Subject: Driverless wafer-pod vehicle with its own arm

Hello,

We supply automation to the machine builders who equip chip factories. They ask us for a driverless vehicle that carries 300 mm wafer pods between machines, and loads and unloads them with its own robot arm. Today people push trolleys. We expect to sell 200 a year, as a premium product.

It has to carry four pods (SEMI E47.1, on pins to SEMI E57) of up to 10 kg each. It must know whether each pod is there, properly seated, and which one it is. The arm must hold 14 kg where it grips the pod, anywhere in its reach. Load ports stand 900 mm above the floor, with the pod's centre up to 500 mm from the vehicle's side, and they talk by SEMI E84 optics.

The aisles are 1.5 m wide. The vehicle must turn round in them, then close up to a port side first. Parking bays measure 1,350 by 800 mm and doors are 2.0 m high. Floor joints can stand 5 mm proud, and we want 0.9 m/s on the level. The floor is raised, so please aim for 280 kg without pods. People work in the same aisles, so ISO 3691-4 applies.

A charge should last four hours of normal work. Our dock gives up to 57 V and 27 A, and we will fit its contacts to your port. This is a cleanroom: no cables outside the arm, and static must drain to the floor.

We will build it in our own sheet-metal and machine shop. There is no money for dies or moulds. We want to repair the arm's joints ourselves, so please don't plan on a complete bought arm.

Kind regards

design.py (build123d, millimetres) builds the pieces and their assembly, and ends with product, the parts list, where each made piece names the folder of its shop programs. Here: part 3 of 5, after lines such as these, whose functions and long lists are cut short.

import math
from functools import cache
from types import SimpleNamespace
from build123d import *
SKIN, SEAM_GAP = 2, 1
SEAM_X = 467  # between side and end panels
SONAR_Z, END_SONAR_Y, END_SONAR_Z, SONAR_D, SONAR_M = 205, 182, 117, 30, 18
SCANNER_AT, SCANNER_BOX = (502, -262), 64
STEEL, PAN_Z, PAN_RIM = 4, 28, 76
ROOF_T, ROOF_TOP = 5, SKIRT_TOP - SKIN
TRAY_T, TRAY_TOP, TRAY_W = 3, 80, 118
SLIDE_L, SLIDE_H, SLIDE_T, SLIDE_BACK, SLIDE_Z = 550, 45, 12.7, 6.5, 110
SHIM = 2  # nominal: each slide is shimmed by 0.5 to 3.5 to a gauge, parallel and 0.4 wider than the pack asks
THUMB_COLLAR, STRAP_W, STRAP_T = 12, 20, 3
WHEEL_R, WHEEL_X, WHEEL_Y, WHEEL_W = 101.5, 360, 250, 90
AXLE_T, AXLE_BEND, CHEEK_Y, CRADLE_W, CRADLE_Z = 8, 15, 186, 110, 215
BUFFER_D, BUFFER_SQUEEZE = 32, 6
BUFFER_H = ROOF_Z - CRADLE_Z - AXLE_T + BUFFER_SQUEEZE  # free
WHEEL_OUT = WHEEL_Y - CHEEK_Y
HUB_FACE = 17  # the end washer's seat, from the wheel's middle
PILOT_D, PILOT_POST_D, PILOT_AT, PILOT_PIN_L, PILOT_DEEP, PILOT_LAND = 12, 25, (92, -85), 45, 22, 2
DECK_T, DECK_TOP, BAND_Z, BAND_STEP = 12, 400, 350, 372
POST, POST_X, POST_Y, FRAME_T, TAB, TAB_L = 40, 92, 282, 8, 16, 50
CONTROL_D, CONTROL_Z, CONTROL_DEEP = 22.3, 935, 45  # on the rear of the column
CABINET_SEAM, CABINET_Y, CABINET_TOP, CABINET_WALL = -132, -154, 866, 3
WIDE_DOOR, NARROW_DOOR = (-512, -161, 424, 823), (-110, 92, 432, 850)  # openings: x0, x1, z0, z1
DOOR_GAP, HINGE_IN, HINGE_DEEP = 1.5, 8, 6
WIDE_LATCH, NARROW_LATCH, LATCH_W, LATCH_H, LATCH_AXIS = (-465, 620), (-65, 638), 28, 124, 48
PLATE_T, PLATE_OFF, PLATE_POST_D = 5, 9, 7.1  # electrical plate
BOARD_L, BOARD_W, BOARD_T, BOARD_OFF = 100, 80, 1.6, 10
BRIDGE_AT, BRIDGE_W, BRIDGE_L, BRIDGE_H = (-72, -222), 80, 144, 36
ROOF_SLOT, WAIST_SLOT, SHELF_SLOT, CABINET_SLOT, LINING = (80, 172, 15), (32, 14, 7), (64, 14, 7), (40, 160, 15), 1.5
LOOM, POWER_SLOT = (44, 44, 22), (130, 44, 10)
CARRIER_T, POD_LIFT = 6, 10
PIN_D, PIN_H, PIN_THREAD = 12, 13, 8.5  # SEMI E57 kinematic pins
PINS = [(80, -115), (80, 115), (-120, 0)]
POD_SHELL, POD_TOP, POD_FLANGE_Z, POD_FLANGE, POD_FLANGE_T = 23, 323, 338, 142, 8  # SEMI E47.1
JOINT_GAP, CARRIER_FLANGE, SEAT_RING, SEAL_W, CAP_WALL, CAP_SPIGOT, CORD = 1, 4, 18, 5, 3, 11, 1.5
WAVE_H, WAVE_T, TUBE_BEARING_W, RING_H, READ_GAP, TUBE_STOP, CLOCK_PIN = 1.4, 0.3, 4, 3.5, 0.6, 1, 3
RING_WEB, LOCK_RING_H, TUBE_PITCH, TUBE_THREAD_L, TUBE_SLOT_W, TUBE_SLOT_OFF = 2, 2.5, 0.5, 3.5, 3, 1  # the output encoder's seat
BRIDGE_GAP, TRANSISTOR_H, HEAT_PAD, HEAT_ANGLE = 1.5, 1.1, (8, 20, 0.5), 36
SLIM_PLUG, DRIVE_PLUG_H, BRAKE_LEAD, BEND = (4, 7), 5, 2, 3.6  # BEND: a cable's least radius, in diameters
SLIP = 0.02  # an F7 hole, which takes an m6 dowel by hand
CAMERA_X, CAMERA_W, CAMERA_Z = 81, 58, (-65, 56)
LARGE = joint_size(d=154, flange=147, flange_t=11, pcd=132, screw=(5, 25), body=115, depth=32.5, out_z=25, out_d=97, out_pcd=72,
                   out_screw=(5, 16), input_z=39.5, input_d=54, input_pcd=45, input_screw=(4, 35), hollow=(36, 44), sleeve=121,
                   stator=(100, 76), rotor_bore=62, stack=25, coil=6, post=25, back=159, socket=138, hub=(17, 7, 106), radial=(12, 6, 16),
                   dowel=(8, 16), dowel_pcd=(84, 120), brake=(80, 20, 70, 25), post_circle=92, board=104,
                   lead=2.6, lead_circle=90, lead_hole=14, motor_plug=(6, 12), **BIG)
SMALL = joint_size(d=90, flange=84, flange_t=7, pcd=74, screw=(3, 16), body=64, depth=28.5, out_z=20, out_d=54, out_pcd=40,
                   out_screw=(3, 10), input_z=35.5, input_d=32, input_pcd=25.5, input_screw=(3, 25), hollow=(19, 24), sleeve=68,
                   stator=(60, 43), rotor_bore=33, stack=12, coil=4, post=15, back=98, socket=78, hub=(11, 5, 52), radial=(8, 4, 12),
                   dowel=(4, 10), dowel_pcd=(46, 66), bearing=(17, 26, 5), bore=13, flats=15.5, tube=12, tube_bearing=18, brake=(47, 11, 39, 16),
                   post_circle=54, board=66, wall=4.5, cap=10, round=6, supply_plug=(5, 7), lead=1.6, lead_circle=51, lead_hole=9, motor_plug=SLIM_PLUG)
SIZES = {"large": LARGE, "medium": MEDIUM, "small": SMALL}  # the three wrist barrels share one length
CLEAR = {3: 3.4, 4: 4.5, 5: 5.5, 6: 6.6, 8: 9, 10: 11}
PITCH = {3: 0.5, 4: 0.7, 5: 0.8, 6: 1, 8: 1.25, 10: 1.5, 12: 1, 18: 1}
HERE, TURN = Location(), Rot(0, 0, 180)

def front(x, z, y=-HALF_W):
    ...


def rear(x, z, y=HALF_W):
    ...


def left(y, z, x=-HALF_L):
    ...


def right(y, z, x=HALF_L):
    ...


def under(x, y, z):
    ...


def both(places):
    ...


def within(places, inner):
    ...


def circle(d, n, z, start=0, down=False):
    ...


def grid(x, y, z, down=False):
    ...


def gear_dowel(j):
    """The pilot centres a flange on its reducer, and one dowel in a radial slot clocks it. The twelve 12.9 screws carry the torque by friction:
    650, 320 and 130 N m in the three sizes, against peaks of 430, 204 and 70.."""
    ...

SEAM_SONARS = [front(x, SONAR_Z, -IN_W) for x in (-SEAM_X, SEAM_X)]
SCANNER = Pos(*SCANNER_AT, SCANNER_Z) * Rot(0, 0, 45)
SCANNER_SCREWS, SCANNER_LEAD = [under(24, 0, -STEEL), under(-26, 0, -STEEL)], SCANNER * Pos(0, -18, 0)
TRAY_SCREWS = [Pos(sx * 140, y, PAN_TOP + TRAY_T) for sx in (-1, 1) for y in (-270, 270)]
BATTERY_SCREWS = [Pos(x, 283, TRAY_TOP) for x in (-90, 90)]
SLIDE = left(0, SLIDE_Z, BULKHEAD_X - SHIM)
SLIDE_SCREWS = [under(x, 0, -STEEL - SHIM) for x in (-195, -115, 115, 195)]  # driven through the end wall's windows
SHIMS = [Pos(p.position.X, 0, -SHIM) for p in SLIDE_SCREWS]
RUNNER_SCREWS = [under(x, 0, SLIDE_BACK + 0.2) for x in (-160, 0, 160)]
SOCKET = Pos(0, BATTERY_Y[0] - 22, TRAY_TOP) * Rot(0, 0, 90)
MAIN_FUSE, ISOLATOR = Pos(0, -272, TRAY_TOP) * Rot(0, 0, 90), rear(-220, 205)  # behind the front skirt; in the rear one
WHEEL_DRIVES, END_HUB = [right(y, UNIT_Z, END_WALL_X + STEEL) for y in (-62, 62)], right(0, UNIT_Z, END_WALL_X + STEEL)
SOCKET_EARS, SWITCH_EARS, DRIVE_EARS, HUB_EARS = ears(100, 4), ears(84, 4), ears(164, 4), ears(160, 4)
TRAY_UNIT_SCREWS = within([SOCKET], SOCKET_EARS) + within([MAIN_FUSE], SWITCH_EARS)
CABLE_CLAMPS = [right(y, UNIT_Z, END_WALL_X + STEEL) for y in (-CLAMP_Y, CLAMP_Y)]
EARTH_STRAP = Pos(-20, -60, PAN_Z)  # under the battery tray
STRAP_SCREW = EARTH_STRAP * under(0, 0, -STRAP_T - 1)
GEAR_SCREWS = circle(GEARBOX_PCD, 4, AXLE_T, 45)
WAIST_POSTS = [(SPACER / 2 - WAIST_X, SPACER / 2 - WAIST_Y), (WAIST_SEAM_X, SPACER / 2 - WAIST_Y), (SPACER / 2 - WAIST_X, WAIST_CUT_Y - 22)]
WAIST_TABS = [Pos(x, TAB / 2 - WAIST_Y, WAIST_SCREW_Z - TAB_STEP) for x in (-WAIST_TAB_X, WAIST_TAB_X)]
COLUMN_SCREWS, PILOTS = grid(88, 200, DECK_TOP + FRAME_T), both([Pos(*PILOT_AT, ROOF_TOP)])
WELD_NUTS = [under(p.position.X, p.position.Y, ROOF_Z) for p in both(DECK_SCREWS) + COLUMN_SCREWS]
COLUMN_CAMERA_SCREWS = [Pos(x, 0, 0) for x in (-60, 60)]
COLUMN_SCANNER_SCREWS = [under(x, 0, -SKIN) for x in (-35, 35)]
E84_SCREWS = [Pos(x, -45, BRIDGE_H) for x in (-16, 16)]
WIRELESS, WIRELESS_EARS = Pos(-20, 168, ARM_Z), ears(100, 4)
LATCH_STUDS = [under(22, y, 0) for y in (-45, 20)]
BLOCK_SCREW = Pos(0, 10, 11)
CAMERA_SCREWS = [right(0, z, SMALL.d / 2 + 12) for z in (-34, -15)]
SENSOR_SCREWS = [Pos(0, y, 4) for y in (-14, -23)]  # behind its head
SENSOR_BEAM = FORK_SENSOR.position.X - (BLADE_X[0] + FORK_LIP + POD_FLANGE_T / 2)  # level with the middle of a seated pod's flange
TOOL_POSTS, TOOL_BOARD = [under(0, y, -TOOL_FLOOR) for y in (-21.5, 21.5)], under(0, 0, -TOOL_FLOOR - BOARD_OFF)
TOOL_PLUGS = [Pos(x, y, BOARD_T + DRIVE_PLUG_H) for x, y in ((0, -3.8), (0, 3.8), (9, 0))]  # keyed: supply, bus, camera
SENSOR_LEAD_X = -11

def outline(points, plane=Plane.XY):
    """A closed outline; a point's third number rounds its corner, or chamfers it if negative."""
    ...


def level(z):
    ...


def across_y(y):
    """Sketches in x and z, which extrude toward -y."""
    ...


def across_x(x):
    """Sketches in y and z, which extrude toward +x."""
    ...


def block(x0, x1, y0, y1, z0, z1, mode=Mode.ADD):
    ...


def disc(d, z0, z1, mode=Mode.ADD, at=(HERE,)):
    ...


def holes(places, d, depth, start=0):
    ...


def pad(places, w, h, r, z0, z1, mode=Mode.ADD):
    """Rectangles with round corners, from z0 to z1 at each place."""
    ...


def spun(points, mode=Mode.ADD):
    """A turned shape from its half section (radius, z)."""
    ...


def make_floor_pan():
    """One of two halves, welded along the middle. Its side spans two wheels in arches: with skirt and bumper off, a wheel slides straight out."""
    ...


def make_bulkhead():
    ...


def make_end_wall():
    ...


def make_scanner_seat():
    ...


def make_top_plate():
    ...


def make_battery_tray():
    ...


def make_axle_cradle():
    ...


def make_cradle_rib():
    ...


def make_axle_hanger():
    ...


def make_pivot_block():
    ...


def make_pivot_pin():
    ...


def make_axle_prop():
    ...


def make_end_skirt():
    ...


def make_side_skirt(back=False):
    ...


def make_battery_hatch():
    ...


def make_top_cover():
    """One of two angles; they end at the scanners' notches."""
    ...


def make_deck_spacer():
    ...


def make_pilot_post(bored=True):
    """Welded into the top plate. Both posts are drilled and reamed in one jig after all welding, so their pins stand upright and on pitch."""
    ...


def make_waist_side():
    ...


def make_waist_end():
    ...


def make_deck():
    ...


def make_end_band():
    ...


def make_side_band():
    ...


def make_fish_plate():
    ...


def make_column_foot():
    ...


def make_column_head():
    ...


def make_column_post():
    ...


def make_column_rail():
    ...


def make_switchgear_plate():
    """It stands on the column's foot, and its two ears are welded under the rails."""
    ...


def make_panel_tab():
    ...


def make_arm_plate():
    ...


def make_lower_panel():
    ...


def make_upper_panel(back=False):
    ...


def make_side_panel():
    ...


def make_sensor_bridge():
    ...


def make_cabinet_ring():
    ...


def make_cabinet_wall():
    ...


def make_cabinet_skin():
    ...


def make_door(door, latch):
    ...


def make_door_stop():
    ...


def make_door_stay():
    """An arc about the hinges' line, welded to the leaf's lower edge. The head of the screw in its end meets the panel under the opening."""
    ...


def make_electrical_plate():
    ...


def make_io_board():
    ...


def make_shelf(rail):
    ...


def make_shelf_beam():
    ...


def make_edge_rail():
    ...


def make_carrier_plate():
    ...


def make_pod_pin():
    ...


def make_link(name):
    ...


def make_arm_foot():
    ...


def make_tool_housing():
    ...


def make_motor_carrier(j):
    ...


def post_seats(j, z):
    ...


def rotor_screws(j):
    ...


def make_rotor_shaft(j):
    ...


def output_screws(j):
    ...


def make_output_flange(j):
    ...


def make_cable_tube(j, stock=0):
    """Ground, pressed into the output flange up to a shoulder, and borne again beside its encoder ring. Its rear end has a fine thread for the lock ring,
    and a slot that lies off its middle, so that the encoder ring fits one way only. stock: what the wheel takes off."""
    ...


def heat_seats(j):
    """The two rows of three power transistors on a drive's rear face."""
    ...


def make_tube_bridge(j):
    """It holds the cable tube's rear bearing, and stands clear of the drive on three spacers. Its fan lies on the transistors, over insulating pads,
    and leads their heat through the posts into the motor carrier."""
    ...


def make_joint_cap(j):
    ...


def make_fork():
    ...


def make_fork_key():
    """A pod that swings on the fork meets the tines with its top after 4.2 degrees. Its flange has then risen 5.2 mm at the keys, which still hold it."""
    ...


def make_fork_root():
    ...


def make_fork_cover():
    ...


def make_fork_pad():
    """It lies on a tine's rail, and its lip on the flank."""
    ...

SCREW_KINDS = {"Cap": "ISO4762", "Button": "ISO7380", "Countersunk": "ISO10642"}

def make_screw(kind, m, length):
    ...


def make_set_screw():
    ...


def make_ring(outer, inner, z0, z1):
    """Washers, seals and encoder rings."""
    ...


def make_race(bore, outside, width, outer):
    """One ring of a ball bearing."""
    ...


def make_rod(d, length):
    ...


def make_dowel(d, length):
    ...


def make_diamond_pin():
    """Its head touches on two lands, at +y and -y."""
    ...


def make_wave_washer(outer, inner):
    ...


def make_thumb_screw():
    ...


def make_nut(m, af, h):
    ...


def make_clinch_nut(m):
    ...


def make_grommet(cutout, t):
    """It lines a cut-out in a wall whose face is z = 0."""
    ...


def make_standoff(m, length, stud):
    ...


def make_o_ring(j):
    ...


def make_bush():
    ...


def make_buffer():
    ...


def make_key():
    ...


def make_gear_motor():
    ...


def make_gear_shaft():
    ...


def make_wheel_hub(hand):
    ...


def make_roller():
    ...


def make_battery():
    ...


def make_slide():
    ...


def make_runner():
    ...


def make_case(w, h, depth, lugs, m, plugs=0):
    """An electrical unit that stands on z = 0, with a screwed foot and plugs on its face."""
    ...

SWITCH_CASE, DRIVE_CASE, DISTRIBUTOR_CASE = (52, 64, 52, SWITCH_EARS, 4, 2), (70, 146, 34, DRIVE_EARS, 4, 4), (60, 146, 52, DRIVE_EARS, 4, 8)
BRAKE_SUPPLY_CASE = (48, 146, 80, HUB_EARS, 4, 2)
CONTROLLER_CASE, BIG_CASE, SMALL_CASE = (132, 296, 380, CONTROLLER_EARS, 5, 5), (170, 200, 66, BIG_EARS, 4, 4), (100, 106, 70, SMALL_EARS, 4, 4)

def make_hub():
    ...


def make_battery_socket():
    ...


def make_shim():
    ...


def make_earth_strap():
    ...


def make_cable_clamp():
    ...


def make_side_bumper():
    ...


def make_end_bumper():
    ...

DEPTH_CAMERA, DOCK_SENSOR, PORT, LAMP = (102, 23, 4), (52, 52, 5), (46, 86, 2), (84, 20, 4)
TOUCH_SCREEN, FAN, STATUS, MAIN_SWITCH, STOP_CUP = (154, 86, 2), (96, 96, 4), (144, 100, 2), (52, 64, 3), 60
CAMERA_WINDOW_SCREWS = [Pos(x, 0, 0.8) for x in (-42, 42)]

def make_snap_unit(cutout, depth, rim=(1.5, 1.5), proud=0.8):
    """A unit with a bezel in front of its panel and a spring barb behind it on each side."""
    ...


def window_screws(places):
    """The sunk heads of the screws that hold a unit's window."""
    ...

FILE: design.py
def make_depth_camera():
    with BuildPart() as camera:
        add(make_snap_unit(DEPTH_CAMERA, 24))
        window_screws(CAMERA_WINDOW_SCREWS)
    return camera.part


def make_column_camera():
    w, h, r = DEPTH_CAMERA
    with BuildPart() as camera:
        pad([HERE], w - 0.2, h - 0.2, r, -24, 0.8)
        pad([HERE], w + 30, h - 0.2, r, -SKIN - 6, -SKIN)
        holes(COLUMN_CAMERA_SCREWS, 4, SKIN + 6)
        window_screws(CAMERA_WINDOW_SCREWS)
    return camera.part


def make_docking_sensor():
    with BuildPart() as sensor:
        add(make_snap_unit(DOCK_SENSOR, 20))
        window_screws(grid(21, 21, 0.8))
    return sensor.part


def make_filter_fan():
    with BuildPart() as fan:
        add(make_snap_unit(FAN, 28, (2, 2), 2))
        for d in (66, 46):
            add(make_ring(d, d - 4, 1, 2), mode=Mode.SUBTRACT)
    return fan.part


def make_isolator():
    with BuildPart() as switch:
        add(make_snap_unit(MAIN_SWITCH, 50, (3, 3), 2))
        disc(40, 2, 4)
        pad([HERE], 10, 38, 4, 4, 11)  # the handle, drawn fixed
    return switch.part


def make_control(knob):
    """A 22 mm push button or selector, drawn fixed"""
    r = CONTROL_D / 2
    with BuildPart() as control:
        spun([(0, 6), (r, 6), (r, 8), (15, 8, -1), (15, 0), (r - 0.1, 0), (r - 0.1, -SKIN), (r + 0.5, -SKIN), (r - 1, -8), (r - 1, -CONTROL_DEEP), (0, -CONTROL_DEEP)])
        if knob:
            pad([HERE], 6, 21, 2, 6, 22)
    return control.part


def make_charge_port():
    with BuildPart() as port:
        add(make_snap_unit(PORT, 26, (7, 7), 1.5))
        pad([HERE], 40, 66, 3, -6, 2, Mode.SUBTRACT)
        disc(4, -6, -1, at=[Pos(x, 30, 0) for x in (-7, 7)])  # the pilot contacts close last and open first
    return port.part


def make_charge_contact():
    with BuildPart() as contact:
        pad([HERE], 26, 24.5, 2, -6, 0)
    return contact.part


def make_stop_cup():
    r = STOP_CUP / 2
    with BuildPart() as cup:
        spun([(0, -18), (r - 4, -18), (r - 3, 1.5), (r + 4, 1.5, -0.8), (r + 4, 0), (r, 0), (r, -SKIN), (r + 0.6, -SKIN), (r - 1, -8), (r - 1, -21), (0, -21)])
        pad([HERE], 30, 40, 3, -58, -21)  # two contact blocks
    return cup.part


def make_stop_button():
    with BuildPart() as button:
        spun([(0, -18), (11, -18), (11, -6), (21, -6), (21, 6, 7), (0, 6)])
    return button.part


def make_sonar():
    with BuildPart() as sonar:
        spun([(0, 2), (SONAR_D / 2 - 4, 2), (SONAR_D / 2 - 3, 2.6), (SONAR_D / 2, 2.6, -0.5), (SONAR_D / 2, 0), (SONAR_M / 2, 0), (SONAR_M / 2, -24), (0, -24)])
    return sonar.part


def make_scanner_body():
    with BuildPart() as body:
        pad([HERE], SCANNER_BOX, SCANNER_BOX, 5, 0, 66)
        holes(SCANNER_SCREWS, 5, 14)
    return body.part


def make_scanner_head():
    with BuildPart() as head:
        spun([(0, 66), (42, 66), (52, 80), (52, 86, 2), (32, 86), (28, 112, 5), (0, 112)])
    return head.part


def make_column_scanner():
    with BuildPart() as base:
        spun([(0, 0), (53, 0), (53, 10), (46, 18), (0, 18)])
        block(-60, 60, 45, 60, 0, 20, Mode.SUBTRACT)
        holes(COLUMN_SCANNER_SCREWS, 4, 12)
    return base.part


def make_column_scanner_head():
    with BuildPart() as head:
        disc(68, 18, 38, at=[Pos(0, 8, 0)])
        block(-30, 30, 15, 45, 18, 37)
    return head.part


def make_beacon():
    with BuildPart() as lamp:
        spun([(0, -18), (6, -18), (6, 0), (31, 0), (31, 40), (0, 40)])
    return lamp.part


def make_beacon_top():
    with BuildPart() as top:
        spun([(0, 40), (30, 40), (30, 54, 4), (0, 54)])
    return top.part


def make_antenna():
    with BuildPart() as fin:
        extrude(outline([(-34, 0), (30, 0), (30, 58, 6), (-34, 58, 44)], across_x(-8)), 16)
        disc(12, -18, 0)
    return fin.part


def make_e84_head():
    with BuildPart() as head:
        block(-25, 25, -BRIDGE_L / 2 + 6, -12, 8, BRIDGE_H - 6)
        pad([front(0, 19, -BRIDGE_L / 2 + 6)], 36, 12, 3, 0, 2)
        holes(E84_SCREWS, 3, 15)
    return head.part

def make_beam_sensor():
    with BuildPart() as sensor:
        extrude(outline([(-20, 0), (20, 0), (20, 11), (3, 11), (1, 28, -2), (-20, 28, -2)], across_x(-24)), 48)
        holes([BLOCK_SCREW], CLEAR[5], 11)
    return sensor.part


def make_barrel_sensor(m):
    with BuildPart() as sensor:
        disc(m, -26, CARRIER_T + 2)
    return sensor.part


def make_hinge_pin():
    with BuildPart() as leaf:
        block(-12, 12, DOOR_GAP + 0.5, DOOR_GAP + 8.5, -5, HINGE_DEEP - SKIN)
        disc(7, DOOR_GAP - 0.2, DOOR_GAP + 1, at=[rear(0, 0, 0)])
        disc(4, -14, DOOR_GAP, at=[rear(0, 0, 0)])
    return leaf.part


def make_hinge_eye():
    with BuildPart() as leaf:
        block(-6, 6, -26, DOOR_GAP - 0.5, -5, HINGE_DEEP - SKIN)
        disc(4.1, -15, DOOR_GAP + 1, Mode.SUBTRACT, [rear(0, 0, 0)])
    return leaf.part


def make_latch():
    with BuildPart() as case:
        pad([HERE], LATCH_W, LATCH_H, 2, -10, 0)
        pad([Pos(12, -12, 0)], 32, 84, 3, -SKIN - 3, -SKIN)
        pad([Pos(0, -14, 0)], LATCH_W - 8, 80, 3, -0.6, 0, Mode.SUBTRACT)  # the flush handle
        disc(CLEAR[3], 0, 10, Mode.SUBTRACT, LATCH_STUDS)
        holes([Pos(0, LATCH_AXIS, 0)], 10.1, 10)
        for x, y in ((-10, -9), (9, 10)):  # lugs that end the tongue's quarter turn
            block(x - 3, x + 3, LATCH_AXIS + y - 3, LATCH_AXIS + y + 3, -13.5, -10)
    return case.part


def make_latch_tongue():
    with BuildPart() as tongue:
        extrude(outline([(0, -10.2), (-26, -10.2), (-26, -SKIN - 0.4), (-54, -SKIN - 0.4), (-54, -5.4), (-29, -5.4), (-29, -13.2), (0, -13.2)], across_y(6)), 12)
        disc(12, -13.2, -10.2)
        disc(10, -10.2, 0)
    return tongue.part


def make_pod():
    """A 300 mm FOUP to SEMI E47.1, its door toward +x."""
    with BuildPart() as pod:
        half = [(-187, 131, 14), (-93, 136), (-48, 163), (80, 166), (119, 184), (130, 184)]
        extrude(outline(half + [(p[0], -p[1], *p[2:]) for p in half[::-1]], level(POD_SHELL)), POD_TOP - POD_SHELL)
        for x0, x1, w, h in ((122, 140, 378, 312), (140, 165, 390, 322)):  # door frame
            pad([right(0, 171, 0)], w, h, 16, x0, x1)
        pad([right(0, 171, 165)], 362, 296, 12, -1.5, 0, Mode.SUBTRACT)
        block(-187, -179, -108, 108, POD_SHELL, POD_TOP, Mode.SUBTRACT)  # the back lies between two corner ribs
        pad([left(0, 152, -187)], 192, 166, 10, -8, 8)  # card holder
        block(-198, -179, -36, 36, 0, 46)
        pad([HERE], 96, 96, 10, POD_TOP, POD_FLANGE_Z)
        pad([HERE], POD_FLANGE, POD_FLANGE, 12, POD_FLANGE_Z, POD_FLANGE_Z + POD_FLANGE_T)
        spun([(0, POD_FLANGE_Z), (9, POD_FLANGE_Z), (17, POD_FLANGE_Z + POD_FLANGE_T), (0, POD_FLANGE_Z + POD_FLANGE_T)], Mode.SUBTRACT)
        disc(12, POD_FLANGE_Z, POD_FLANGE_Z + POD_FLANGE_T, Mode.SUBTRACT, circle(POD_FLANGE, 4, 0))
        plate = [(-140, 110), (-100, 196, 25), (140, 196, 10)]  # coupling plate
        extrude(outline(plate + [(p[0], -p[1], *p[2:]) for p in plate[::-1]]), 4)
        block(-136, 120, -125, 125, 4, POD_SHELL)
        for x, y in ((-112, 134), (-40, 160), (45, 162)):
            block(x - 3, x + 3, -y, y, 4, POD_SHELL)
        for s in (-1, 1):  # side handles
            grip = Pos(18, s * 186, 172) * Rot(0, -32, 0)
            with Locations(grip):
                Box(124, 48, 22)
            with Locations(grip * Pos(0, -s * 1, 6)):
                Box(108, 34, 22, mode=Mode.SUBTRACT)
        for x, y in PINS:  # grooves that point to the middle
            pad([Pos(x, y, 0) * Rot(0, 0, math.degrees(math.atan2(y, x)))], 26, PIN_D + 0.2, 3, 0, CARRIER_T + PIN_H - POD_LIFT, Mode.SUBTRACT)
    return pod.part


# ---------------------------------------------------------------- bought units: arm
def make_reducer_housing(j):
    with BuildPart() as case:
        top, inner = j.out_z - 3, j.out_d / 2 + 0.3
        spun([(j.input_d / 2 + 0.3, -j.depth), (j.body / 2, -j.depth, -0.8), (j.body / 2, 0), (j.flange / 2, 0), (j.flange / 2, j.flange_t), (j.body / 2, j.flange_t),
              (j.body / 2, top, -0.8), (inner, top), (inner, 2), (j.hollow[1] / 2 + 0.3, 2), (j.hollow[1] / 2 + 0.3, 8 - j.depth), (j.input_d / 2 + 0.3, 8 - j.depth)])
        holes(flange_screws(j), CLEAR[j.screw[0]], j.flange_t)
    return case.part


def flange_screws(j):
    return circle(j.pcd, 12, j.flange_t, 15)


def make_reducer_output(j):
    with BuildPart() as out:
        spun([(j.hollow[1] / 2 + 0.3, 2.2), (j.out_d / 2, 2.2), (j.out_d / 2, j.out_z, -0.5), (j.hollow[1] / 2 + 0.3, j.out_z)])
        holes(output_screws(j), j.out_screw[0], j.out_screw[1] + 2)
        holes([gear_dowel(j)], j.dowel[0] + SLIP, j.dowel[1])
    return out.part


def make_reducer_input(j):
    with BuildPart() as shaft:
        bore, r = j.hollow[0] / 2, j.hollow[1] / 2
        spun([(bore, -j.input_z), (j.input_d / 2, -j.input_z), (j.input_d / 2, 7.8 - j.depth), (r, 7.8 - j.depth), (r, j.out_z - 1), (bore, j.out_z - 1)])
        holes(rotor_screws(j), j.input_screw[0], j.input_screw[1] + 2)
    return shaft.part


def make_stator(j):
    outer, inner, z0, z1 = j.stator[0] / 2, j.stator[1] / 2, j.stack_z - j.stack, j.stack_z
    with BuildPart() as stator:
        spun([(inner, z0), (inner + 1.3, z0), (inner + 1.3, z0 - j.coil, -1), (outer - 2.2, z0 - j.coil, -1), (outer - 2.2, z0), (outer, z0),
              (outer, z1), (outer - 2.2, z1), (outer - 2.2, z1 + j.coil, -1), (inner + 1.3, z1 + j.coil, -1), (inner + 1.3, z1), (inner, z1)])
        with Locations(*circle(2 * inner, 18, (z0 + z1) / 2)):
            Box(2, 1.2, j.stack, mode=Mode.SUBTRACT)  # slot mouths
    return stator.part


def make_rotor(j):
    return make_ring(j.stator[1] - 1.2, j.rotor_bore, j.rotor_z - j.stack - 4, j.rotor_z)


def make_brake(j):
    d, h, pcd, screw = j.brake
    with BuildPart() as brake:
        disc(d, -h, 0)
        disc(j.tail + 5, -h, 0, Mode.SUBTRACT)
        disc(pcd - 5, -4.2, -1.8, Mode.SUBTRACT)
        holes(circle(pcd, 3, 0), CLEAR[3], h)
    return brake.part


def make_brake_disc(j):
    """Its hub slides on the shaft's two flats, so that the springs can press it home."""
    with BuildPart() as rotor:
        disc(j.tail + 4, -8, -0.5)
        disc(j.brake[2] - 6, -4, -2)
        with BuildSketch() as bore:
            Circle(j.tail / 2 + 0.05)
            Rectangle(2 * j.tail, j.flats + 0.06, mode=Mode.INTERSECT)
        extrude(bore.sketch, -8, mode=Mode.SUBTRACT)
    return rotor.part


def make_output_ring(j):
    """It slides on the tube, and the lock ring in its hollow presses its two tongues on the floor of the tube's slot."""
    with BuildPart() as ring:
        disc(j.ring, -RING_H, 0)
        disc(j.tube + 0.02, -RING_H, 0, Mode.SUBTRACT)
        block(TUBE_SLOT_OFF - TUBE_SLOT_W / 2 + 0.02, TUBE_SLOT_OFF + TUBE_SLOT_W / 2 - 0.02, -j.tube / 2 - 1, j.tube / 2 + 1, -RING_WEB, 0)
        disc(j.tube - 1.8, -RING_H, 0, Mode.SUBTRACT)
        disc(j.tube + 7, -RING_H, -RING_WEB, Mode.SUBTRACT)
    return ring.part


def make_lock_ring(j):
    with BuildPart() as ring:
        spun([(j.tube / 2, 0), (j.tube / 2 + 3, 0), (j.tube / 2 + 3, -LOCK_RING_H, -0.3), (j.tube / 2, -LOCK_RING_H)])
        with Locations(*circle(j.tube + 6, 4, -LOCK_RING_H)):
            Box(2.4, 2, 2, mode=Mode.SUBTRACT)  # for a pin socket
    return ring.part


def make_heat_pad():
    w, length, t = HEAT_PAD
    with BuildPart() as piece:
        pad([HERE], w, length, 0.5, 0, t)
    return piece.part


def chain_plugs(j):
    """The supply and the bus socket toward the joint's tube, and the two toward its link."""
    return [[circle(j.board - 12, 1, -BOARD_T, a)[0] for a in pair] for pair in ((21, 40), (-40, -21))]


def lead_plugs(j):
    """The sockets of the motor and the brake, whose leads turn round the drive's rim."""
    return [Rot(0, 0, a) * Pos(j.loop - 2 * BEND * d, 0, -BOARD_T) for a, d in ((90, j.lead), (270, BRAKE_LEAD))]


def make_joint_drive(j):
    """All six sockets are keyed and on the rear face, under the joint's cap. Each plug passes the tube and the gap beside the motor."""
    with BuildPart() as board:
        disc(j.board, -BOARD_T, 0)
        disc(j.tube_bearing - 2, -BOARD_T, 0, Mode.SUBTRACT)
        disc(6, 0, BRIDGE_GAP, at=post_seats(j, -BOARD_T))  # soldered spacers, on lands of their own
        holes(post_seats(j, -BOARD_T - BRIDGE_GAP), 3.2, BOARD_T + BRIDGE_GAP)
        pad([Pos(j.tail / 2 + 3.5, 0, 0)], 4, 6, 0.5, 0, 1.4)  # reads the motor's ring
        for a in (0, 262):  # one head reads the output's ring, the other counts its turns
            pad(circle(j.ring + 2 * READ_GAP + 4, 1, 0, a), 4, 6, 0.5, j.ring_z - j.board_z, -BOARD_T)
        pad(within(heat_seats(j), [Pos(0, y, 0) for y in (-7, 0, 7)]), 6, 5, 0.5, 0, TRANSISTOR_H)  # three half bridges
        for seats, sizes in [(pair, (j.supply_plug, SLIM_PLUG)) for pair in chain_plugs(j)] + [(lead_plugs(j), (j.motor_plug, SLIM_PLUG))]:
            for seat, size in zip(seats, sizes):
                pad([seat], *size, 1, -DRIVE_PLUG_H, 0)
    return board.part


def make_wrist_camera():
    z0, z1 = CAMERA_Z
    with BuildPart() as camera:
        pad([Pos(CAMERA_X, 0, 0)], CAMERA_W, CAMERA_W, 20, z0, z1)
        fillet(camera.faces().sort_by(Axis.Z)[0].edges(), 9)
        block(30, CAMERA_X, -17, 17, -42, -4)
        disc(SMALL.d, -50, 0, Mode.SUBTRACT)
        holes([Pos(CAMERA_X, 0, z1)], 36, 3)  # lens and ring light
        holes(CAMERA_SCREWS, CLEAR[4], 14)
        holes(CAMERA_SCREWS, 7.5, 0, -60)
    return camera.part


def make_tool_board():
    with BuildPart() as board:
        pad([Pos(-2, 0, 0)], 30, 52, 8, 0, BOARD_T)
        pad([Pos(-2, y, 0) for y in (-12, 12)], 18, 8, 0.5, BOARD_T, BOARD_T + 7)  # converter and bus node
        for seat, size in zip(TOOL_PLUGS, (SMALL.supply_plug, SLIM_PLUG, SLIM_PLUG)):
            pad([seat], *size, 1, -DRIVE_PLUG_H, 0)
        pad([Pos(SENSOR_LEAD_X, 0, 0)], 4, 6, 1, -DRIVE_PLUG_H, 0)  # the fork sensor's
        disc(3.2, 0, BOARD_OFF + BOARD_T, Mode.SUBTRACT, within([TOOL_BOARD.inverse()], TOOL_POSTS))
    return board.part


def make_fork_sensor():
    """It looks along the fork at the edge of the pod's flange, 15 mm away. A flange that rides on a nose, lifts by 4 mm or is gone leaves the beam."""
    with BuildPart() as sensor:
        pad([HERE], 14, 16, 2, 0, SENSOR_BEAM + 4)
        pad([Pos(0, -10, 0)], 14, 36, 2, 0, 4)
        holes(SENSOR_SCREWS, CLEAR[3], 4)
        holes([rear(0, SENSOR_BEAM, 8)], 6, 0.5)  # lens
    return sensor.part


# ---------------------------------------------------------------- pieces
WHITE, ARM_GREY, DARK, LIGHT = "#e3e5e5 paint", "#777873 paint", "#3a3b3d paint", "#c9cce0 plastic"
ALUMINIUM, SHEET, MILD = "aluminium 6061-T6", "aluminium 5052-H32", "mild steel S235"
PIECES, SHAPES = {}, {}


def made(name, shape, material, finish, **more):
    PIECES[name], SHAPES[name] = {"folder": name.lower().replace(" ", "_").replace("/", ""), "material": material, "finish": finish, **more}, shape


def bought(name, shape, what, finish, material=None, grams=None, **more):
    given = {"bought": what, "finish": finish, "material": material, "grams": grams, **more}
    PIECES[name], SHAPES[name] = {key: value for key, value in given.items() if value is not None}, shape


def xyz(point):
    return [round(v, 4) for v in point]


def spot(place, x=0, y=0, z=0):
    return xyz((place * Pos(x, y, z)).position)


def way(place, x=0, y=0, z=1):
    return xyz((place * Pos(x, y, z)).position - place.position)


def threads(places, m, start, end, male=False):
    return [{"male": male, "d": m, "pitch": PITCH[m], "from": spot(p, z=-start), "to": spot(p, z=-end)} for p in places]


def standoff(m, length, stud):
    name = f"Standoff M{m}x{length}"
    bought(name, lambda: make_standoff(m, length, stud), f"male-female hexagon standoff M{m} x {length} + {stud}, brass", "brass", "brass", round(0.021 * m * m * length, 1),
           threads=threads([HERE], m, 0, stud, True) + threads([Pos(0, 0, length)], m, 0, 7))
    return name


for name, shape in (("Floor pan", make_floor_pan), ("Bulkhead", make_bulkhead), ("End wall", make_end_wall), ("Scanner seat", make_scanner_seat),
                    ("Axle hanger", make_axle_hanger), ("Deck spacer", make_deck_spacer), ("Column foot", make_column_foot), ("Column head", make_column_head),
                    ("Pilot post", make_pilot_post), ("Column post", make_column_post), ("Column rail", make_column_rail), ("Panel tab", make_panel_tab),
                    ("Switchgear plate", make_switchgear_plate)):
    made(name, shape, MILD, "#55565a paint")
for name, shape in (("Top plate", make_top_plate), ("Axle cradle", make_axle_cradle), ("Cradle rib", make_cradle_rib)):
    made(name, shape, "structural steel S355", "#55565a paint")
for name, shape in (("End skirt", make_end_skirt), ("Front skirt", make_side_skirt), ("Rear skirt", lambda: make_side_skirt(True)), ("Battery hatch", make_battery_hatch)):
    made(name, shape, "steel DC01", WHITE)
for name, shape in (("End band", make_end_band), ("Side band", make_side_band), ("Lower panel", make_lower_panel), ("Upper panel", make_upper_panel),
                    ("Control panel", lambda: make_upper_panel(True)),
                    ("Side panel", make_side_panel), ("Cabinet wall", make_cabinet_wall), ("Cabinet skin", make_cabinet_skin), ("Door stop", make_door_stop),
                    ("Door stay", make_door_stay), ("Wide door", lambda: make_door(WIDE_DOOR, WIDE_LATCH)), ("Narrow door", lambda: make_door(NARROW_DOOR, NARROW_LATCH))):
    made(name, shape, SHEET, WHITE)
for name, shape in (("Top cover", make_top_cover), ("Waist side", make_waist_side), ("Waist end", make_waist_end)):
    made(name, shape, SHEET, "#b4b6b6 paint")
for name, shape in (("Deck", make_deck), ("Cabinet ring", make_cabinet_ring), ("Carrier plate", make_carrier_plate), ("Sensor bridge", make_sensor_bridge),
                    ("Pivot block", make_pivot_block), ("Axle prop", make_axle_prop)):
    made(name, shape, ALUMINIUM, "aluminium")
made("Battery tray", make_battery_tray, "galvanised steel DX51D", "zinc steel")
made("Pivot pin", make_pivot_pin, "hardened shaft steel", "bright steel")
made("Fish plate", make_fish_plate, MILD, "zinc steel")
made("Arm plate", make_arm_plate, ALUMINIUM, "#2b2c2e paint")
made("Electrical plate", make_electrical_plate, SHEET, "aluminium")
made("IO board", make_io_board, "FR4", "green")
made("Shelf left", lambda: make_shelf(True), ALUMINIUM, "#6d6f72 paint")
made("Shelf right", lambda: make_shelf(False), ALUMINIUM, "#6d6f72 paint")
made("Shelf beam", make_shelf_beam, MILD, WHITE)
made("Edge rail", make_edge_rail, ALUMINIUM, "#6d6f72 paint")
made("Pod pin", make_pod_pin, "stainless steel 303", "stainless steel")
made("Arm foot", make_arm_foot, ALUMINIUM, "#565754 paint")
for name, link in (("Shoulder", "shoulder"), ("Upper arm", "upper arm"), ("Forearm", "forearm"), ("Wrist link", "wrist")):
    made(name, lambda link=link: make_link(link), "aluminium A356", ARM_GREY)
made("Tool housing", make_tool_housing, ALUMINIUM, ARM_GREY)
made("Fork", make_fork, ALUMINIUM, "dark grey anodised aluminium")
made("Fork root", make_fork_root, ALUMINIUM, "dark grey anodised aluminium")
made("Fork cover", make_fork_cover, SHEET, "aluminium")
made("Fork pad", make_fork_pad, "acetal (POM)", "white plastic")
made("Fork key", make_fork_key, "stainless steel 303", "stainless steel")

RATIO = 120
# Reducer size and its permitted mean torque, motor torque, and grams of the reducer's three parts, stator and rotor.
RATINGS = {"large": (32, 281, 3.6, (2500, 850, 380, 720, 240)), "medium": (25, 140, 1.8, (1300, 430, 200, 380, 140)), "small": (17, 51, 0.63, (560, 190, 110, 140, 52))}
# Brake torque (over twice what the full load asks), the drive's peak current, and grams of brake, disc and drive.
BRAKES = {"large": (7, 30, (520, 55, 95)), "medium": (3, 20, (260, 30, 70)), "small": (1, 12, (110, 14, 40))}
for size, j in SIZES.items():
    frame_size, rated, torque, grams = RATINGS[size]
    reducer = f"strain wave reducer, hollow high-torque unit {frame_size} with crossed roller output bearing, {RATIO} to 1, {rated} N m mean, bore {j.hollow[0]}, with an F7 dowel hole"
    motor = f"frameless torque motor {j.stator[0]} x {j.stack}, bore {j.rotor_bore}, 48 V, {torque} N m"
    made(f"Motor carrier {size}", lambda j=j: make_motor_carrier(j), ALUMINIUM, "aluminium")
    made(f"Rotor shaft {size}", lambda j=j: make_rotor_shaft(j), "aluminium 7075-T6", "aluminium")
    made(f"Output flange {size}", lambda j=j: make_output_flange(j), "aluminium 7075-T6", "dark grey anodised aluminium")
    made(f"Cable tube {size}", lambda j=j: make_cable_tube(j), "stainless steel 304", "stainless steel",
         threads=[{"male": True, "d": j.tube, "pitch": TUBE_PITCH, "from": [0, 0, j.tube_end], "to": [0, 0, j.tube_end + TUBE_THREAD_L]}])
    made(f"Tube bridge {size}", lambda j=j: make_tube_bridge(j), ALUMINIUM, "aluminium")
    made(f"Joint cap {size}", lambda j=j: make_joint_cap(j), ALUMINIUM, ARM_GREY)
    bought(f"Reducer housing {size}", lambda j=j: make_reducer_housing(j), reducer, "grey steel", "alloy steel", grams[0])
    bought(f"Reducer output {size}", lambda j=j: make_reducer_output(j), reducer, "bright steel", "bearing steel", grams[1],
           threads=threads(output_screws(j), j.out_screw[0], j.hub[1], j.out_screw[1] + 2))
    bought(f"Wave generator {size}", lambda j=j: make_reducer_input(j), reducer, "bright steel", "alloy steel", grams[2],
           threads=threads(rotor_screws(j), j.input_screw[0], j.stack + 5, j.input_screw[1] + 2))
    bought(f"Stator {size}", lambda j=j: make_stator(j), motor, "copper", "laminated steel with copper windings", grams[3])
    bought(f"Rotor {size}", lambda j=j: make_rotor(j), motor, "nickel", "steel ring with neodymium magnets", grams[4])
    bought(f"Lip seal {size}", lambda j=j: make_ring(j.flange + 1.25, j.socket - 0.6, j.lip - SEAL_W, j.lip), f"radial lip seal {j.socket} x {j.flange + 1} x {SEAL_W}", "black rubber", "rubber NBR", round(j.d / 10))
    bought(f"Cap O-ring {size}", lambda j=j: make_o_ring(j), f"ORING {2 * j.cap_seat - 2.4:g}x{CORD}", "black rubber")
    torque, amps, grams = BRAKES[size]
    brake = f"hollow spring-applied brake {torque} N m, 24 V, floating hub for a {j.tail} shaft with flats"
    bought(f"Brake {size}", lambda j=j: make_brake(j), brake, "zinc steel", "steel", grams[0])
    bought(f"Brake disc {size}", lambda j=j: make_brake_disc(j), brake, "blackened steel", "steel", grams[1])
    drive = (f"hollow-shaft servo drive {j.board} mm, 48 V {amps} A peak, two encoder readers, Wiegand turn counter that needs no supply, "
             "separate 24 V supply for logic and brake output, safe torque off and safe position" + ", onward plug fused at 15 A" * (size == "medium"))
    bought(f"Joint drive {size}", lambda j=j: make_joint_drive(j), drive, "green", "FR4", grams[2])
    bought(f"Joint dowel {size}", lambda j=j: make_dowel(*j.dowel), "ISO2338 {}x{}".format(*j.dowel), "steel")
for size, j, number, thin, wave in (("large", LARGE, 6805, 6703, (36.6, 31)), ("small", SMALL, 6803, 6701, (25.6, 21.4))):  # the elbow takes the large ones
    for ring, outer, grams in (("outer", True, 2), ("inner", False, 1.6)):
        bought(f"Bearing {ring} ring {size}", lambda j=j, outer=outer: make_race(*j.bearing, outer), f"BEARING {number}", "steel")
        bought(f"Tube bearing {ring} ring {size}", lambda j=j, outer=outer: make_race(j.tube + 0.02, j.tube_bearing, TUBE_BEARING_W, outer),
               f"thin-section ball bearing {thin} ZZ, {j.tube} x {j.tube_bearing} x {TUBE_BEARING_W}", "steel", "bearing steel", grams)
    bought(f"Motor encoder ring {size}", lambda j=j: make_ring(j.tail + 11, j.tail + 0.05, 0, 1.5), f"magnetic encoder ring, bore {j.tail}, incremental", "blackened steel", "steel", round(j.tail / 4))
    bought(f"Output encoder ring {size}", lambda j=j: make_output_ring(j), f"magnetic encoder ring on a keyed hub, bore {j.tube} H7, absolute 19 bit, with a track for counting turns", "blackened steel", "steel", 10)
    bought(f"Lock ring {size}", lambda j=j: make_lock_ring(j), f"slotted lock ring M{j.tube} x {TUBE_PITCH}, {j.tube + 6} x {LOCK_RING_H}", "stainless steel", "stainless steel", round(j.tube / 5),
           threads=[{"male": False, "d": j.tube, "pitch": TUBE_PITCH, "from": [0, 0, 0], "to": [0, 0, -LOCK_RING_H]}])
    bought(f"Wave washer {size}", lambda wave=wave: make_wave_washer(*wave), "wave spring washer {} x {} x {}, 3.2 high when free, 40 N at {}".format(*wave, WAVE_T, WAVE_H),
           "blackened steel", "spring steel", round(wave[0] ** 2 / 1800, 1), flexible=True)
bought("Heat pad", make_heat_pad, "self-adhesive insulating thermal gap pad {} x {} x {}, 3 W/m K, 4 kV".format(*HEAT_PAD), "#8fa6c4 rubber", "silicone", 0.3)

GEAR_MOTOR = "right-angle planetary servo gear motor 48 V 400 W, 25 to 1, with brake and encoder"
bought("Gear motor", make_gear_motor, GEAR_MOTOR, DARK, "aluminium", 5200, threads=threads(GEAR_SCREWS, 8, AXLE_T, AXLE_T + 16))
bought("Gear shaft", make_gear_shaft, GEAR_MOTOR, "bright steel", "alloy steel", 360, threads=threads([Pos(0, 0, WHEEL_OUT + HUB_FACE - 2)], 8, 0, 20))
for name, hand in (("left", -1), ("right", 1)):
    wheel = f"Mecanum wheel 203 x 90, {name} hand, 250 kg, nine static-dissipative polyurethane rollers on bearings"
    bought(f"Wheel hub {name}", lambda hand=hand: make_wheel_hub(hand), wheel, "aluminium", "aluminium", 2630)
    bought(f"Wheel roller {name}", make_roller, wheel, "#b9bcc8 plastic", "polyurethane", 120)
bought("Earth strap", make_earth_strap, f"antistatic drag strap {STRAP_W} x {STRAP_T}, conductive rubber on a copper braid, with eyelet", "black rubber", "rubber NBR", 10)
bought("Strap washer", lambda: make_ring(10, 5.3, 0, 1), "ISO7089 M5", "zinc steel")
bought("Wheel key", make_key, "parallel key DIN 6885 A 6 x 6 x 45", "steel", "steel", 12)
bought("End washer", lambda: make_ring(36, 8.4, 0, 4), "shaft end washer 8.4 x 36 x 4", "zinc steel", "steel", 30)
bought("Pivot bush", make_bush, "flanged plain bush 20 x 23 x 21.5", "bronze", "bronze", 22)
bought("Bump stop", make_buffer, f"polyurethane rubber spring {BUFFER_D} x {BUFFER_H}, 80 Shore A, 200 N/mm, M8 female", "black rubber", "polyurethane rubber", 70, threads=threads([HERE], 8, 0, 14))
bought("Battery", make_battery, "LiFePO4 battery pack 48 V 45 Ah with protection board, thermistor and its own 100 A fuse; "
       "touch-proof poles, dead until the interlock contacts close; it wakes on a charger's voltage", "#2c3e66 paint", "steel", 28000,
       threads=threads(both(within([SLIDE], RUNNER_SCREWS)), 4, SLIDE_T - SLIDE_BACK - 0.2, 16))
slide = f"ball-bearing telescopic slide {SLIDE_H} x {SLIDE_L}, full extension, 40 kg a pair"
bought("Battery slide", make_slide, slide + ": cabinet member with out-stop and M5 inserts", "zinc steel", "steel", 580, threads=threads(SLIDE_SCREWS, 5, STEEL + SHIM, STEEL + SHIM + SLIDE_BACK - 0.1))
bought("Slide shim", make_shim, f"slotted shims 35 x 30, a pack of {SHIM} mm from leaves of 0.1 to 1", "stainless steel", "stainless steel", 14)
bought("Battery runner", make_runner, slide + ": drawer member with release lever", "zinc steel", "steel", 220)
bought("Thumb screw", make_thumb_screw, "knurled thumb screw M6 x 12, with collar, head 24 x 15", "zinc steel", "steel", 28, threads=threads([HERE], 6, 0, 12, True))
bought("Battery socket", make_battery_socket, "shrouded blind-mate battery socket 48 V 120 A with two data and two bridged interlock pins, insert floating 2 mm each way", "black plastic", "PA6", 180)
for name, what in (("Contactor", "two-pole DC contactor 48 V 100 A, 24 V coil, mirror contact"), ("Main fuse", "fuse holder with fuse 80 A 58 V"),
                   ("Precharge relay", "two-pole precharge relay 48 V 10 A with resistor 10 ohm 50 W, 24 V coil, mirror contact")):
    bought(name, lambda: make_case(*SWITCH_CASE), what, "black plastic", "PA6", 380)
bought("Isolator", make_isolator, "lockable panel battery isolator switch 48 V 100 A", "#c8362a plastic", "PA6", 260)
bought("Brake supply", lambda: make_case(*BRAKE_SUPPLY_CASE), "DC UPS 24 V 3 A with its own 2.5 Ah battery, charger, protection and fuse", "#30343a paint", "aluminium", 900)
bought("Release button", lambda: make_control(False), "push button 22 mm, momentary, 2 NO, 24 V 6 A", "#d9a521 plastic", "PA6", 45)
bought("Reset button", lambda: make_control(False), "push button 22 mm, momentary, 1 NO, 24 V", "#2a62b8 plastic", "PA6", 40)
bought("Release selector", lambda: make_control(True), "cam selector switch 22 mm, eight positions with detents, 24 V 6 A", "black plastic", "PA6", 60)
bought("Wheel drive", lambda: make_case(*DRIVE_CASE), "servo drive 48 V 30 A peak, brake output with a separate 24 V release input, safe torque off and brake control", "#30343a paint", "aluminium", 550)
bought("Arm controller", lambda: make_case(*CONTROLLER_CASE), "DC arm controller 48 V 1500 W with fan, separate 24 V logic supply, brake release input with its own 24 V, safe two-channel output for the folded arm, and Ethernet port", "#45474b paint", "steel", 11500)
bought("Industrial PC", lambda: make_case(*BIG_CASE), "fanless industrial PC 24 V 60 W", "#30343a paint", "aluminium", 2600)
bought("Converter", lambda: make_case(*BIG_CASE), "DC converter 48 V to 24 V, 20 A, five outputs with electronic fuses, cut-off below 44 V", "aluminium", "aluminium", 1500)
bought("Safety controller", lambda: make_case(*SMALL_CASE), "two-channel safety controller 24 V, four safety bus ports, three contactor outputs, a normally closed relay contact, reset input", "yellow plastic", "PC", 450)
bought("Ethernet switch", lambda: make_case(*SMALL_CASE), "Ethernet switch, 16 ports, 24 V", "#30343a paint", "steel", 500)
bought("Distributor", lambda: make_case(*DISTRIBUTOR_CASE), "two-pole power distributor 48 V 100 A with branch fuses 32 A and 15 A", "black plastic", "PA6", 520)
bought("Feed fuse box", lambda: make_case(*DISTRIBUTOR_CASE), "two-pole power distributor 48 V 100 A with branch fuses 4 x 20 A and 32 A", "black plastic", "PA6", 520)
bought("Field hub", make_hub, "safe field I/O hub with Ethernet switch and a separate safety bus port, 14 ports, 24 V", "#30343a plastic", "PBT", 240)
bought("Sensor splitter", make_hub, "passive sensor splitter box, 14 ports, 24 V", "#d9a521 plastic", "PBT", 180)
bought("Wireless client", lambda: make_case(90, 84, 48, WIRELESS_EARS, 4), "industrial WLAN client 24 V", "#55565a paint", "aluminium", 450)
bought("Side bumper", make_side_bumper, "safety edge 14 x 28 x 958 on its mounting rail", "#7c7d7a plastic", "aluminium rail, PVC edge", 450)
bought("End bumper", make_end_bumper, "shaped safety bumper 664 wide on its mounting rail", "#7c7d7a plastic", "aluminium rail, PVC edge", 700)
bought("Depth camera", make_depth_camera, "panel depth camera 24 V, Ethernet", "#c8a97e plastic", "PC", 75)
bought("Column camera", make_column_camera, "depth camera 24 V, Ethernet, with screw ears", "#c8a97e plastic", "PC", 80, threads=threads(COLUMN_CAMERA_SCREWS, 4, SKIN, SKIN + 6))
bought("Docking sensor", make_docking_sensor, "panel infrared docking sensor 24 V", LIGHT, "PC", 60)
bought("Signal lamp", lambda: make_snap_unit(LAMP, 14), "snap-in LED signal lamp 24 V 2 W", LIGHT, "PC", 25)
bought("Touch screen", lambda: make_snap_unit(TOUCH_SCREEN, 28), "panel touch screen 7 inch 24 V", "#2fb52f plastic", "PC", 450)
bought("Status panel", lambda: make_snap_unit(STATUS, 20, (18, 8), 1), "panel status display 24 V", "#3f7f80 plastic", "PC", 300)
bought("Filter fan", make_filter_fan, "snap-in filter fan 24 V 3 W, 100 mm", LIGHT, "ABS", 160)
bought("Charge port", make_charge_port, "snap-in charging port 57 V 30 A, two poles and pilot contacts", "#8a8885 plastic", "PA6", 120)
bought("Charge contact", make_charge_contact, "snap-in charging port 57 V 30 A, two poles and pilot contacts", "nickel", "copper", 32)
bought("Stop cup", make_stop_cup, "emergency stop button in a recessed shroud, 2 NC", "#b5a51e plastic", "PA6", 70)
bought("Stop button", make_stop_button, "emergency stop button in a recessed shroud, 2 NC", "#c8362a plastic", "PA6", 15)
bought("Sonar", make_sonar, "ultrasonic sensor M18 x 1, 24 V", LIGHT, "PBT", 25, threads=threads([HERE], SONAR_M, 0, 24, True))
for m, af, grams in ((18, 24, 7), (12, 17, 4)):
    bought(f"Panel nut M{m}", lambda m=m, af=af: make_nut(m, af, 4), f"panel nut M{m} x 1", "nickel", "brass", grams, threads=threads([HERE], m, 0, -4))
bought("Corner scanner", make_scanner_body, "safety laser scanner 270 degrees, 24 V", LIGHT, "aluminium", 500, threads=threads(SCANNER_SCREWS, 5, STEEL, 14))
bought("Corner scanner head", make_scanner_head, "safety laser scanner 270 degrees, 24 V", "#8c1a20 plastic", "PC", 200)
bought("Column scanner", make_column_scanner, "flat area laser scanner 24 V", "#c0161c plastic", "PC", 220, threads=threads(COLUMN_SCANNER_SCREWS, 4, SKIN, 12))
bought("Column scanner head", make_column_scanner_head, "flat area laser scanner 24 V", "#777873 plastic", "PC", 80)
bought("Beacon", make_beacon, "LED beacon 24 V 3 W with buzzer, M12 stud", "#c0161c plastic", "PC", 90, threads=threads([HERE], 12, 0, 18, True))
bought("Beacon top", make_beacon_top, "LED beacon 24 V 3 W with buzzer, M12 stud", LIGHT, "PC", 20)
bought("Antenna", make_antenna, "WLAN fin antenna, M12 stud", "#9aa0b0 plastic", "ABS", 50, threads=threads([HERE], 12, 0, 18, True))
bought("E84 head", make_e84_head, "SEMI E84 optical transceiver 24 V", "#56607a plastic", "ABS", 80, threads=threads(E84_SCREWS, 3, 6, 15))
bought("Beam sensor", make_beam_sensor, "through-beam photoelectric sensor 24 V", "#8b8c88 plastic", "PBT", 45)
bought("RFID head", lambda: make_barrel_sensor(18), "LF RFID read head M18 x 1, 24 V", "nickel", "brass", 45, threads=threads([HERE], 18, -CARRIER_T - 2, 26, True))
bought("Seat sensor", lambda: make_barrel_sensor(12), "photoelectric sensor M12 x 1, 24 V", "nickel", "brass", 20, threads=threads([HERE], 12, -CARRIER_T - 2, 26, True))
bought("Hinge pin", make_hinge_pin, "concealed weld-on pin hinge, aluminium", "aluminium", "aluminium 6061-T6", 6)
bought("Hinge eye", make_hinge_eye, "concealed weld-on pin hinge, aluminium", "aluminium", "aluminium 6061-T6", 8)
bought("Latch", make_latch, "flush quarter-turn latch with detent", LIGHT, "zinc", 110)
bought("Latch tongue", make_latch_tongue, "flush quarter-turn latch with detent", "zinc steel", "steel", 22)
bought("Latch stud", lambda: make_rod(3, 10), "STUD M3x10", "zinc steel")
bought("Weld nut", lambda: make_nut(8, 14, 6.5), "hexagon weld nut DIN 929 M8, unplated", "steel", "steel", 6, threads=threads([HERE], 8, 0, -6.5))
bought("Clinch standoff", lambda: make_ring(PLATE_POST_D, 4, 0, CABINET_WALL + PLATE_OFF), f"STANDOFF M4x{CABINET_WALL + PLATE_OFF}", "zinc steel")

for name, cutout, t, grams in (("Roof", ROOF_SLOT, ROOF_T, 9), ("Waist", WAIST_SLOT, SKIN, 1), ("Shelf", SHELF_SLOT, CABINET_WALL, 2),
                               ("Cabinet", CABINET_SLOT, SKIN, 6), ("Loom", LOOM, DECK_T + FRAME_T, 7), ("Power", POWER_SLOT, DECK_T + FRAME_T, 15)):
    bought(name + " grommet", lambda cutout=cutout, t=t: make_grommet(cutout, t), f"grommet {cutout[0]} x {cutout[1]} for a {t} mm wall", "black rubber", "rubber EPDM", grams)
bought("Cable clamp", make_cable_clamp, "split cable entry strip with strain relief, four cord grips", "black rubber", "rubber EPDM", 28)
bought("Latch nut", lambda: make_nut(3, 5.5, 2.4), "ISO4032 M3", "zinc steel")
bought("Set screw", make_set_screw, "ISO4026 M3x3", "grey steel")
bought("Pilot pin", lambda: make_dowel(PILOT_D, PILOT_PIN_L), f"ISO2338 {PILOT_D}x{PILOT_PIN_L}", "steel")
bought("Diamond pin", make_diamond_pin, f"diamond locating pin {PILOT_D} m6 x {PILOT_PIN_L}, hardened, lands {PILOT_LAND} wide", "steel", "alloy steel", 30)
bought("Foot dowel", lambda: make_rod(6, 20), "ISO2338 6x20", "steel")
bought("Fork dowel", lambda: make_rod(6, 12), "ISO2338 6x12", "steel")
bought("Pod", make_pod, "300 mm FOUP with 25 wafers", "#c9a5a3 plastic", "PC", 7500, prop=True)
bought("Wrist camera", make_wrist_camera, "wrist camera 5 megapixel with ring light, 24 V", ARM_GREY, "aluminium", 380)
bought("Clock pin", lambda: make_dowel(CLOCK_PIN, 8), f"ISO2338 {CLOCK_PIN}x8", "steel")
bought("Tool board", make_tool_board, "tool I/O module: DC converter 36 to 60 V in, 24 V 1.5 A out, bus node with camera port and sensor input", "green", "FR4", 22)
bought("Fork sensor", make_fork_sensor, "photoelectric pod sensor 24 V with background suppression, set to 22 mm", "black plastic", "PBT", 10)


# ---------------------------------------------------------------- assembly, step by step
PLACES, BODIES, JOINS, JOINTS, STOPS, BENDS, COUPLES, DRIVES, ORDER = {}, {"frame": []}, [], [], [], [], [], [], []
X, Y, Z = Vector(1, 0, 0), Vector(0, 1, 0), Vector(0, 0, 1)


def copies(piece, places, body="frame"):
    known = PLACES.setdefault(piece, [])
    names = [f"{piece}-{len(known) + k + 1}" for k in range(len(places))]
    known += places
    BODIES.setdefault(body, []).extend(names)
    return names


def step(steps, names, come, travel):
    """come: the way they come from, or a list of moves from their place outward."""
    steps.append({"put": names, "path": [xyz(move) for move in come]} if isinstance(come[0] if isinstance(come, list) else 0, Vector) else {"put": names, "from": xyz(come), "travel": travel})


def put(steps, piece, place, come=None, travel=60, body="frame"):
    """One copy, which comes along its own z unless told otherwise."""
    names = copies(piece, [place], body)
    step(steps, names, way(place) if come is None else come, travel)
    return names[0]


def put_all(steps, piece, places, travel=40, body="frame", before=None):
    """Copies that each come along their own z (against it, if travel is negative); those from one side go in together. before: the way that brings them there."""
    names, sides = copies(piece, places, body), {}
    for name, place in zip(names, places):
        sides.setdefault(tuple(way(place, z=math.copysign(1, travel))), []).append(name)
    for side, some in sides.items():
        step(steps, some, side if before is None else [Vector(side) * travel, before], abs(travel))
    return names


def put_unit(steps, parts, come, travel=60):
    """The parts of one bought unit: (piece, place, body) each."""
    names = [copies(piece, [place], body)[0] for piece, place, body in parts]
    step(steps, names, come, travel)
    return names


def screws(steps, kind, m, length, places, body="frame", spare=12, before=None):
    """Screws are set with medium threadlocker; those of covers have a locking patch."""
    name = f"{kind} screw M{m}x{length}"
    bought(name, lambda: make_screw(kind, m, length), f"{SCREW_KINDS[kind]} M{m}x{length}", "grey steel")
    return put_all(steps, name, places, length + spare, body, before)


def group(steps, name, inner, come, travel=100):
    steps.append({"group": name, "steps": inner})
    step(steps, ["@" + name], come, travel)


def join(kind, first, *others):
    JOINS.extend([other, first, kind] for other in others)


def clinch(steps, m, places, depth, sheet):
    """Clinch nuts behind a sheet whose back lies so deep under the screws' places."""
    name = f"Clinch nut M{m}"
    bought(name, lambda: make_clinch_nut(m), f"CLINCH M{m}", "zinc steel")
    join("press", sheet, *put_all(steps, name, within(places, [under(0, 0, -depth)]), 15))


def snap_in(steps, piece, places, panel, body="frame"):
    # grommets, lamps, fans and the port do snap in; screens, cameras, sensors and switches are held by their own panel clamps or nuts, drawn as barbs
    join("snap", panel, *put_all(steps, piece, places, 50, body))


def hinge(name, on, moves, place, axis, **more):
    JOINTS.append({"name": name, "type": "hinge", "on": on, "moves": moves, "at": spot(place), "axis": xyz(axis), **more})


def build_chassis():
    pans = [put(ORDER, "Floor pan", turn, way(turn, 0, -1, 0)) for turn in (HERE, TURN)]
    walls = [put(ORDER, piece, turn, Z, 300) for piece in ("Bulkhead", "End wall") for turn in (HERE, TURN)]
    join("weld", *pans, *walls)  # MIG butt weld and fillets
    join("weld", pans[1], *walls)
    for turn, wall in zip((HERE, TURN), walls[2:]):
        join("weld", wall, put(ORDER, "Scanner seat", turn))
    steps = []
    roof = put(steps, "Top plate", HERE)
    spacers = put_all(steps, "Deck spacer", both([Pos(x, y, 0) for x, y in WAIST_POSTS]) + [Pos(p.position.X, p.position.Y, 0) for p in COLUMN_SCREWS], 120)
    # the spacers are welded in a jig that centres them on their bolt holes; the frame is powder-coated when all is welded
    tabs = put_all(steps, "Panel tab", both(WAIST_TABS), 60)
    join("weld", roof, *pans, *walls, *spacers, *tabs, *put_all(steps, "Pilot post", PILOTS), *put_all(steps, "Weld nut", WELD_NUTS))
    group(ORDER, "top plate with nuts", steps, Z)
    put_all(ORDER, "Earth strap", both([EARTH_STRAP]), -40)
    put_all(ORDER, "Strap washer", both([STRAP_SCREW * Pos(0, 0, -1)]), 30)
    screws(ORDER, "Button", 5, 10, both([STRAP_SCREW]))
    steps = []
    tray = put(steps, "Battery tray", HERE)
    clinch(steps, 6, BATTERY_SCREWS, TRAY_T, tray)
    clinch(steps, 4, TRAY_UNIT_SCREWS, 4 + TRAY_T, tray)
    put_all(steps, "Battery socket", [SOCKET])
    put_all(steps, "Main fuse", [MAIN_FUSE])
    screws(steps, "Cap", 4, 10, TRAY_UNIT_SCREWS)
    group(ORDER, "battery tray with socket", steps, [Z * 50, Y * -650])
    screws(ORDER, "Cap", 4, 8, TRAY_SCREWS, spare=270)
    for place in both([SLIDE]):
        put_all(ORDER, "Slide shim", within([place], SHIMS), 20)
        put(ORDER, "Battery slide", place, Y, 620)
        screws(ORDER, "Cap", 5, 12, within([place], SLIDE_SCREWS), spare=380)
    put_all(ORDER, "Wheel drive", both(WHEEL_DRIVES), 4)
    screws(ORDER, "Cap", 4, 8, within(both(WHEEL_DRIVES), DRIVE_EARS))
    for turn, wall in zip((HERE, TURN), walls[2:]):
        join("snap", wall, *put_all(ORDER, "Cable clamp", within([turn], CABLE_CLAMPS), 20))
    put_all(ORDER, "Field hub", both([END_HUB]), 45)
    screws(ORDER, "Cap", 4, 8, within(both([END_HUB]), HUB_EARS))
    for place in both([SCANNER]):
        put_unit(ORDER, [("Corner scanner", place, "frame"), ("Corner scanner head", place, "frame")], Z)
        screws(ORDER, "Cap", 5, 12, within([place], SCANNER_SCREWS), spare=240)
    put_all(ORDER, "Sonar", both(SEAM_SONARS))
    for place in both(SEAM_SONARS):  # each nut goes in through a wheel's arch
        to_axle = Vector(math.copysign(SEAM_X - WHEEL_X, -place.position.X), 0, WHEEL_R - SONAR_Z)
        put(ORDER, "Panel nut M18", place * under(0, 0, -STEEL), [Vector(way(place)) * -24, to_axle, Vector(way(place)) * 80])


WHEELS = []
